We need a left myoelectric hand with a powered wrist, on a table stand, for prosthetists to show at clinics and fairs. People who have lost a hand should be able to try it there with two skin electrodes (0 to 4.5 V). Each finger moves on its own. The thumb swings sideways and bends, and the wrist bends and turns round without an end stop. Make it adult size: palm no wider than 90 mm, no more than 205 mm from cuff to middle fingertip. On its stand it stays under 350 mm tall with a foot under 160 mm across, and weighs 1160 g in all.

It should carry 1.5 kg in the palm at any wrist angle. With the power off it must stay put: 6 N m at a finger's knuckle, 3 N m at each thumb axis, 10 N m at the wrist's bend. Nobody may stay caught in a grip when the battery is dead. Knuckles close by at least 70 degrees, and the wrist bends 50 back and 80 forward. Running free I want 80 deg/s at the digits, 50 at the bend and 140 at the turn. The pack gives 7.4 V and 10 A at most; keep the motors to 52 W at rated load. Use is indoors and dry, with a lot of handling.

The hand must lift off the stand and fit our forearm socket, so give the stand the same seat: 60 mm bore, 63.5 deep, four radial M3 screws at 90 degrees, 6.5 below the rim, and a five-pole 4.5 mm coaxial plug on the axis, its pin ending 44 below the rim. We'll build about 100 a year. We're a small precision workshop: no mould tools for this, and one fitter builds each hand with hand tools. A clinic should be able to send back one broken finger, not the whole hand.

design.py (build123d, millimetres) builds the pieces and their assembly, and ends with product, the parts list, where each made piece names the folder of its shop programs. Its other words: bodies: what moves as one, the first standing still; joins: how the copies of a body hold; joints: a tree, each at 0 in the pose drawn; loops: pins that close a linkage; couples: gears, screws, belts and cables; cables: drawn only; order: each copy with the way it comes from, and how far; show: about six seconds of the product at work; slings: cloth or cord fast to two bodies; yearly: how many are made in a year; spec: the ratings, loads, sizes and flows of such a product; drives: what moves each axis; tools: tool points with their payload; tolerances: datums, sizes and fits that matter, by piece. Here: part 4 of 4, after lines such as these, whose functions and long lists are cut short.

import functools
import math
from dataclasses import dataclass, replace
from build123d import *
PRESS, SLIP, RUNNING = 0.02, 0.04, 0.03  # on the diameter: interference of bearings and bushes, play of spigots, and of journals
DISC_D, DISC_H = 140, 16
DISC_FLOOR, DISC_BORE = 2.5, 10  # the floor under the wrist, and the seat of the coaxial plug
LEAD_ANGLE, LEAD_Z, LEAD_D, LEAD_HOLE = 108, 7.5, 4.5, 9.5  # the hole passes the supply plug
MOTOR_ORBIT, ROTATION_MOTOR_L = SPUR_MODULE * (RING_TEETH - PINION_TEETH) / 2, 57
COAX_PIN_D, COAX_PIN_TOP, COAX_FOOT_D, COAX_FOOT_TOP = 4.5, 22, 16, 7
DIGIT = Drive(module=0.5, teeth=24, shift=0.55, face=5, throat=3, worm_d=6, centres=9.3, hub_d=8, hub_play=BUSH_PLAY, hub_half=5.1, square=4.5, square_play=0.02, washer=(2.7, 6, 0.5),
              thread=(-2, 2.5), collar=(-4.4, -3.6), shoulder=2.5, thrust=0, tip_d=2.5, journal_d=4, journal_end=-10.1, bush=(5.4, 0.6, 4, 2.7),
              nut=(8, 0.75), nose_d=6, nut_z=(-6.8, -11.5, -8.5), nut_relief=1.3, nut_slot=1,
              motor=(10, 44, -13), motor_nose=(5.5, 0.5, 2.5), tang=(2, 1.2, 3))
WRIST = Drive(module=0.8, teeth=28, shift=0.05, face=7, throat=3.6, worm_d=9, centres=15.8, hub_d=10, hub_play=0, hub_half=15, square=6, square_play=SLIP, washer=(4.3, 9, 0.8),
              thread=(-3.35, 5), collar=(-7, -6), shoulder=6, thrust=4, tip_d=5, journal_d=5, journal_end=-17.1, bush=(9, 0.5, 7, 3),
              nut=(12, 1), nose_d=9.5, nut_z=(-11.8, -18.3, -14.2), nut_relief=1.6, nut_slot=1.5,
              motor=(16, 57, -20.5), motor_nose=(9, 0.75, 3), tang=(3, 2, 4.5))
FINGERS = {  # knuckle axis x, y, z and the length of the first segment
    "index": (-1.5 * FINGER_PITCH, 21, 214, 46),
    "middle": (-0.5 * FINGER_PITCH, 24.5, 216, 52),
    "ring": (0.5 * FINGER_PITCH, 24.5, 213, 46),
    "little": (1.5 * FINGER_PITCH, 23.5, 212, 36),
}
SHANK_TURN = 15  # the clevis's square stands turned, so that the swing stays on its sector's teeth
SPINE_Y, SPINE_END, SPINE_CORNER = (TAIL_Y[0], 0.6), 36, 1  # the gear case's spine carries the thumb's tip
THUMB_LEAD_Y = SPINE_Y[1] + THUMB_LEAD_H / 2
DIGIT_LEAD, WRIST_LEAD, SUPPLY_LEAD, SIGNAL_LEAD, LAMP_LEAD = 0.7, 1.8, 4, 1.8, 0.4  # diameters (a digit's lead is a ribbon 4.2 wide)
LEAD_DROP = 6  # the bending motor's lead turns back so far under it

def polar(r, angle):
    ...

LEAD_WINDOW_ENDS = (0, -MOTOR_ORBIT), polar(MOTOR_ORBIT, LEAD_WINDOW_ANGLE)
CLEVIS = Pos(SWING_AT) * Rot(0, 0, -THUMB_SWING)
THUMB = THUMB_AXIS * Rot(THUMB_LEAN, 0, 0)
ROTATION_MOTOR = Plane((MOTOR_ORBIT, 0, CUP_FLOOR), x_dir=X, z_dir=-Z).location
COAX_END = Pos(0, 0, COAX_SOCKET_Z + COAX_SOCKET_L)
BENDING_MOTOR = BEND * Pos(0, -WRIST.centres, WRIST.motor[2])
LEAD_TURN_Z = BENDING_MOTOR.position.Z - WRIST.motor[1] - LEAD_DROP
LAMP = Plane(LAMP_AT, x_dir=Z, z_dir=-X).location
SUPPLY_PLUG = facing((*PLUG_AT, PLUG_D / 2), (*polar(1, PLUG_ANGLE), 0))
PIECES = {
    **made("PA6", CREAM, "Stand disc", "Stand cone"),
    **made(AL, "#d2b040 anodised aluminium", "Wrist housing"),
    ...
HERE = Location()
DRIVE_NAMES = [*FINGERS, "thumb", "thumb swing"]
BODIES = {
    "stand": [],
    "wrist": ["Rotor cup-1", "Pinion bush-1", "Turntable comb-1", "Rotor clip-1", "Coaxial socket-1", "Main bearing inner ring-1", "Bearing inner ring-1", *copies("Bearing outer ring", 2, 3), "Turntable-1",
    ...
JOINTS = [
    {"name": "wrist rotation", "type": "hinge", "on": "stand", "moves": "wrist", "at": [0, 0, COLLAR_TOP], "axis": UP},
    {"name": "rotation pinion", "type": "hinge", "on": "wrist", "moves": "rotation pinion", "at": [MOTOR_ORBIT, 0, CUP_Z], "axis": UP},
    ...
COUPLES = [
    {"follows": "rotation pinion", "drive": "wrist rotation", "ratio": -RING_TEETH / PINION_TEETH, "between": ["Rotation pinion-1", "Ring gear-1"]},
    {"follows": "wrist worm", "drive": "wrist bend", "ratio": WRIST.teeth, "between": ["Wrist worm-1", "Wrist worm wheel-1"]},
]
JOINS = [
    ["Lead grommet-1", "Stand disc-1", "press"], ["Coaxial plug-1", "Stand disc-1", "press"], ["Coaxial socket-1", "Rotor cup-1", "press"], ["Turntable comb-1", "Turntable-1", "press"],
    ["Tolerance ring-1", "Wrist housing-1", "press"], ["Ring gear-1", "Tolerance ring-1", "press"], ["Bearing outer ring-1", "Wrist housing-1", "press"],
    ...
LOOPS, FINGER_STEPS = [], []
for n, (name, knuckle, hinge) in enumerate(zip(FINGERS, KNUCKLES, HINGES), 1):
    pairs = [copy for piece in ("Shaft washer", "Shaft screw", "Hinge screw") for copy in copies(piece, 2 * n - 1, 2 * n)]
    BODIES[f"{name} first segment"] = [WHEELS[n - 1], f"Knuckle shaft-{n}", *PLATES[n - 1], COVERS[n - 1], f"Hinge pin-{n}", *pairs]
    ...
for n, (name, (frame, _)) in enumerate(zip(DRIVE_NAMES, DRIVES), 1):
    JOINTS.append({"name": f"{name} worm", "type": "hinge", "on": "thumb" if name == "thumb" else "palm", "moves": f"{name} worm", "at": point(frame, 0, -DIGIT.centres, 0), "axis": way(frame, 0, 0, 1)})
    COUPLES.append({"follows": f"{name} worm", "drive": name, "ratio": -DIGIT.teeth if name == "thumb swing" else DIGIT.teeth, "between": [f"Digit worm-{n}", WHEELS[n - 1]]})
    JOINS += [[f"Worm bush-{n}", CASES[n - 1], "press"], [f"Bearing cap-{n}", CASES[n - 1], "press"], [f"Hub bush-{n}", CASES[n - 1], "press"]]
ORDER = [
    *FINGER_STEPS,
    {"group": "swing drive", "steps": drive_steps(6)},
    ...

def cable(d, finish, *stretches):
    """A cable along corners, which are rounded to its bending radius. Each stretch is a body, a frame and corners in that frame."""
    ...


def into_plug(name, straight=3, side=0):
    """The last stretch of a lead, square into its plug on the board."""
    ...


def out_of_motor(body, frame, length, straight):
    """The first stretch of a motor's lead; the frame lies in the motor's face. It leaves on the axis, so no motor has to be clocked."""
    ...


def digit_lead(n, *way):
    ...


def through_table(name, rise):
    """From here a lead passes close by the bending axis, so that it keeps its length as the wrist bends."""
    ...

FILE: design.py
CABLES = [
    digit_lead(0, ("palm", HERE, (-29.2, 21, 155.1))),
    digit_lead(1, ("palm", HERE, (-18.9, 15.2, 157.1), (-18.9, 19, 177.2), (-29.2, 19, 177.2))),
    digit_lead(2, ("palm", HERE, (19, 17, 154.1), (21, 20.2, 164), (29.2, 20.2, 166))),
    digit_lead(3, ("palm", HERE, (29.2, 22, 153.1))),
    digit_lead(4, ("thumb", THUMB, (0, -2.1, 58.9), (0, -2.1, 46), (0, THUMB_LEAD_Y, SPINE_END + 2), (0, THUMB_LEAD_Y, 17), (0, 5.5, 10.6), (0, 11.6, 5), (0, 10.6, -2), (0, 7.9, -6.9), (0, 3.6, -10.6)), ("thumb clevis", CLEVIS, (0, 5.6, 9.2)),
               ("palm", HERE, (-8.3, -6.5, 159.6), (-8.5, 4.5, 160), (-21, 6, 163), (-21, 19, 167.2), (-29.2, 19, 167.2))),
    digit_lead(5, ("palm", HERE, (37.5, 10, 160), (35, 20, 170), (29.2, 23, 176.5))),
    cable(WRIST_LEAD, "black plastic", out_of_motor("wrist", ROTATION_MOTOR, ROTATION_MOTOR_L, 4.5), ("wrist", HERE, (24.3, 2, 97)), ("palm", HERE, (24, 14, 119)), into_plug("wrist rotation", 17.5)),
    cable(WRIST_LEAD, "black plastic", out_of_motor("wrist", BENDING_MOTOR, WRIST.motor[1], LEAD_DROP),
          ("wrist", HERE, (*LEAD_WINDOW_ENDS[1], LEAD_TURN_Z), *through_table("wrist bend", 3), (-19.5, -5, 95)), ("palm", HERE, (-27.5, 3, 121)), into_plug("wrist bend", 17.5)),
    cable(SUPPLY_LEAD, "red rubber", ("wrist", COAX_END, (0, -1, 0), (0, -1, 16)),
          ("wrist", HERE, *through_table("supply", 6.5), (-23.5, -2.5, 95.5)), ("palm", HERE, (-26, 12.5, 123.5)), into_plug("supply", 29)),
    cable(SIGNAL_LEAD, "grey plastic", ("wrist", COAX_END, (0, 2.2, 0), (0, 2.2, 14)),
          ("wrist", HERE, *through_table("electrodes", 3.5), (-22, 2, 98.5)), ("palm", HERE, (-26, 14.5, 116.5)), into_plug("electrodes", 16)),
    *(cable(LAMP_LEAD, f"{colour} plastic", ("palm", LAMP, (side, 0, -4), (side, 0, -7.2)),
            ("palm", Pos(0, 0, side), (-20, 11.5, 147.5), (0, 11.5, 147.5), (0, 19.2, 148), (-25, 19.2, 148), (-29.4, 22.5, 148.5)), into_plug("lamp", 3.2, side / 2))
      for colour, side in (("red", 1), ("black", -1))),
    cable(LEAD_D, "#ddd8c0 plastic", ("stand", Rot(0, 0, LEAD_ANGLE), (COAX_FOOT_D / 2, 0, DISC_FLOOR + LEAD_D / 2), (12, 0, DISC_FLOOR + LEAD_D / 2), (26, 0, LEAD_Z), (DISC_D / 2 + 10, 0, LEAD_Z)), ("stand", HERE, (-46, 103, LEAD_D / 2 + 0.1), (-63, 124, LEAD_D / 2 + 0.6)),
          ("stand", SUPPLY_PLUG, (0, 0, -10), (0, 0, 0))),
]
PINCH = {"thumb swing": 41, "thumb": -36.5, "index": 29}
OPEN = {name: 0 for name in DRIVE_NAMES}
product = {
    "name": "Myoelectric prosthetic hand with powered wrist, on its display stand",
    "yearly": 100,
    "pieces": PIECES,
    "bodies": BODIES,
    "joins": JOINS,
    "joints": JOINTS,
    "loops": LOOPS,
    "couples": COUPLES,
    "slings": [["Sleeve-1", "wrist", "palm"]],
    "drives": [
        {"joint": "wrist rotation", "by": ["Rotation gearmotor-1", "Rotation gearmotor shaft-1"], "rated": 2.0, "peak": 2.5, "speed": 160, "brake": True},
        {"joint": "wrist bend", "by": ["Bending gearmotor-1", "Bending gearmotor shaft-1"], "rated": 2.3, "peak": 3.5, "speed": 60, "brake": True},
        *({"joint": name, "by": [f"Digit gearmotor-{n}", f"Digit gearmotor shaft-{n}"], "rated": 0.55, "peak": 1.1, "speed": 90} for n, name in enumerate(DRIVE_NAMES, 1)),
    ],
    "tools": [{"on": "Palm shell-1", "at": [0, -3, 190], "payload_kg": 1.5}],
    # The flats of the clevis's shank are gauged, so that it enters the wheel's broached square with little play.
    "tolerances": {"Thumb clevis": {"features": [{"at": [*polar((DIGIT.square - SLIP) / 2, SHANK_TURN + angle), 0], "place": 0.012} for angle in (0, 90, 180, 270)]}},
    "cables": CABLES,
    "order": ORDER,
    "show": [
        {"move": PINCH, "seconds": 1.2},
        {"move": {**OPEN, "thumb swing": -16, "wrist rotation": 60}, "seconds": 1},
        {"move": {**{name: 66 for name in FINGERS}, "wrist bend": 30}, "seconds": 1.3},
        {"move": {"index": 0, "wrist bend": -20, "wrist rotation": -40}, "seconds": 1.3},
        {"move": {**OPEN, "wrist bend": 0, "wrist rotation": 0}, "seconds": 1.2},
    ],
    "spec": {"grams": 1160, "volts": 7.4, "watts": 52,
             "loads": [{"joint": name, "newton_metres": held} for name, held in (("index", 6), ("thumb", 3), ("thumb swing", 3), ("wrist bend", 10))]},
}
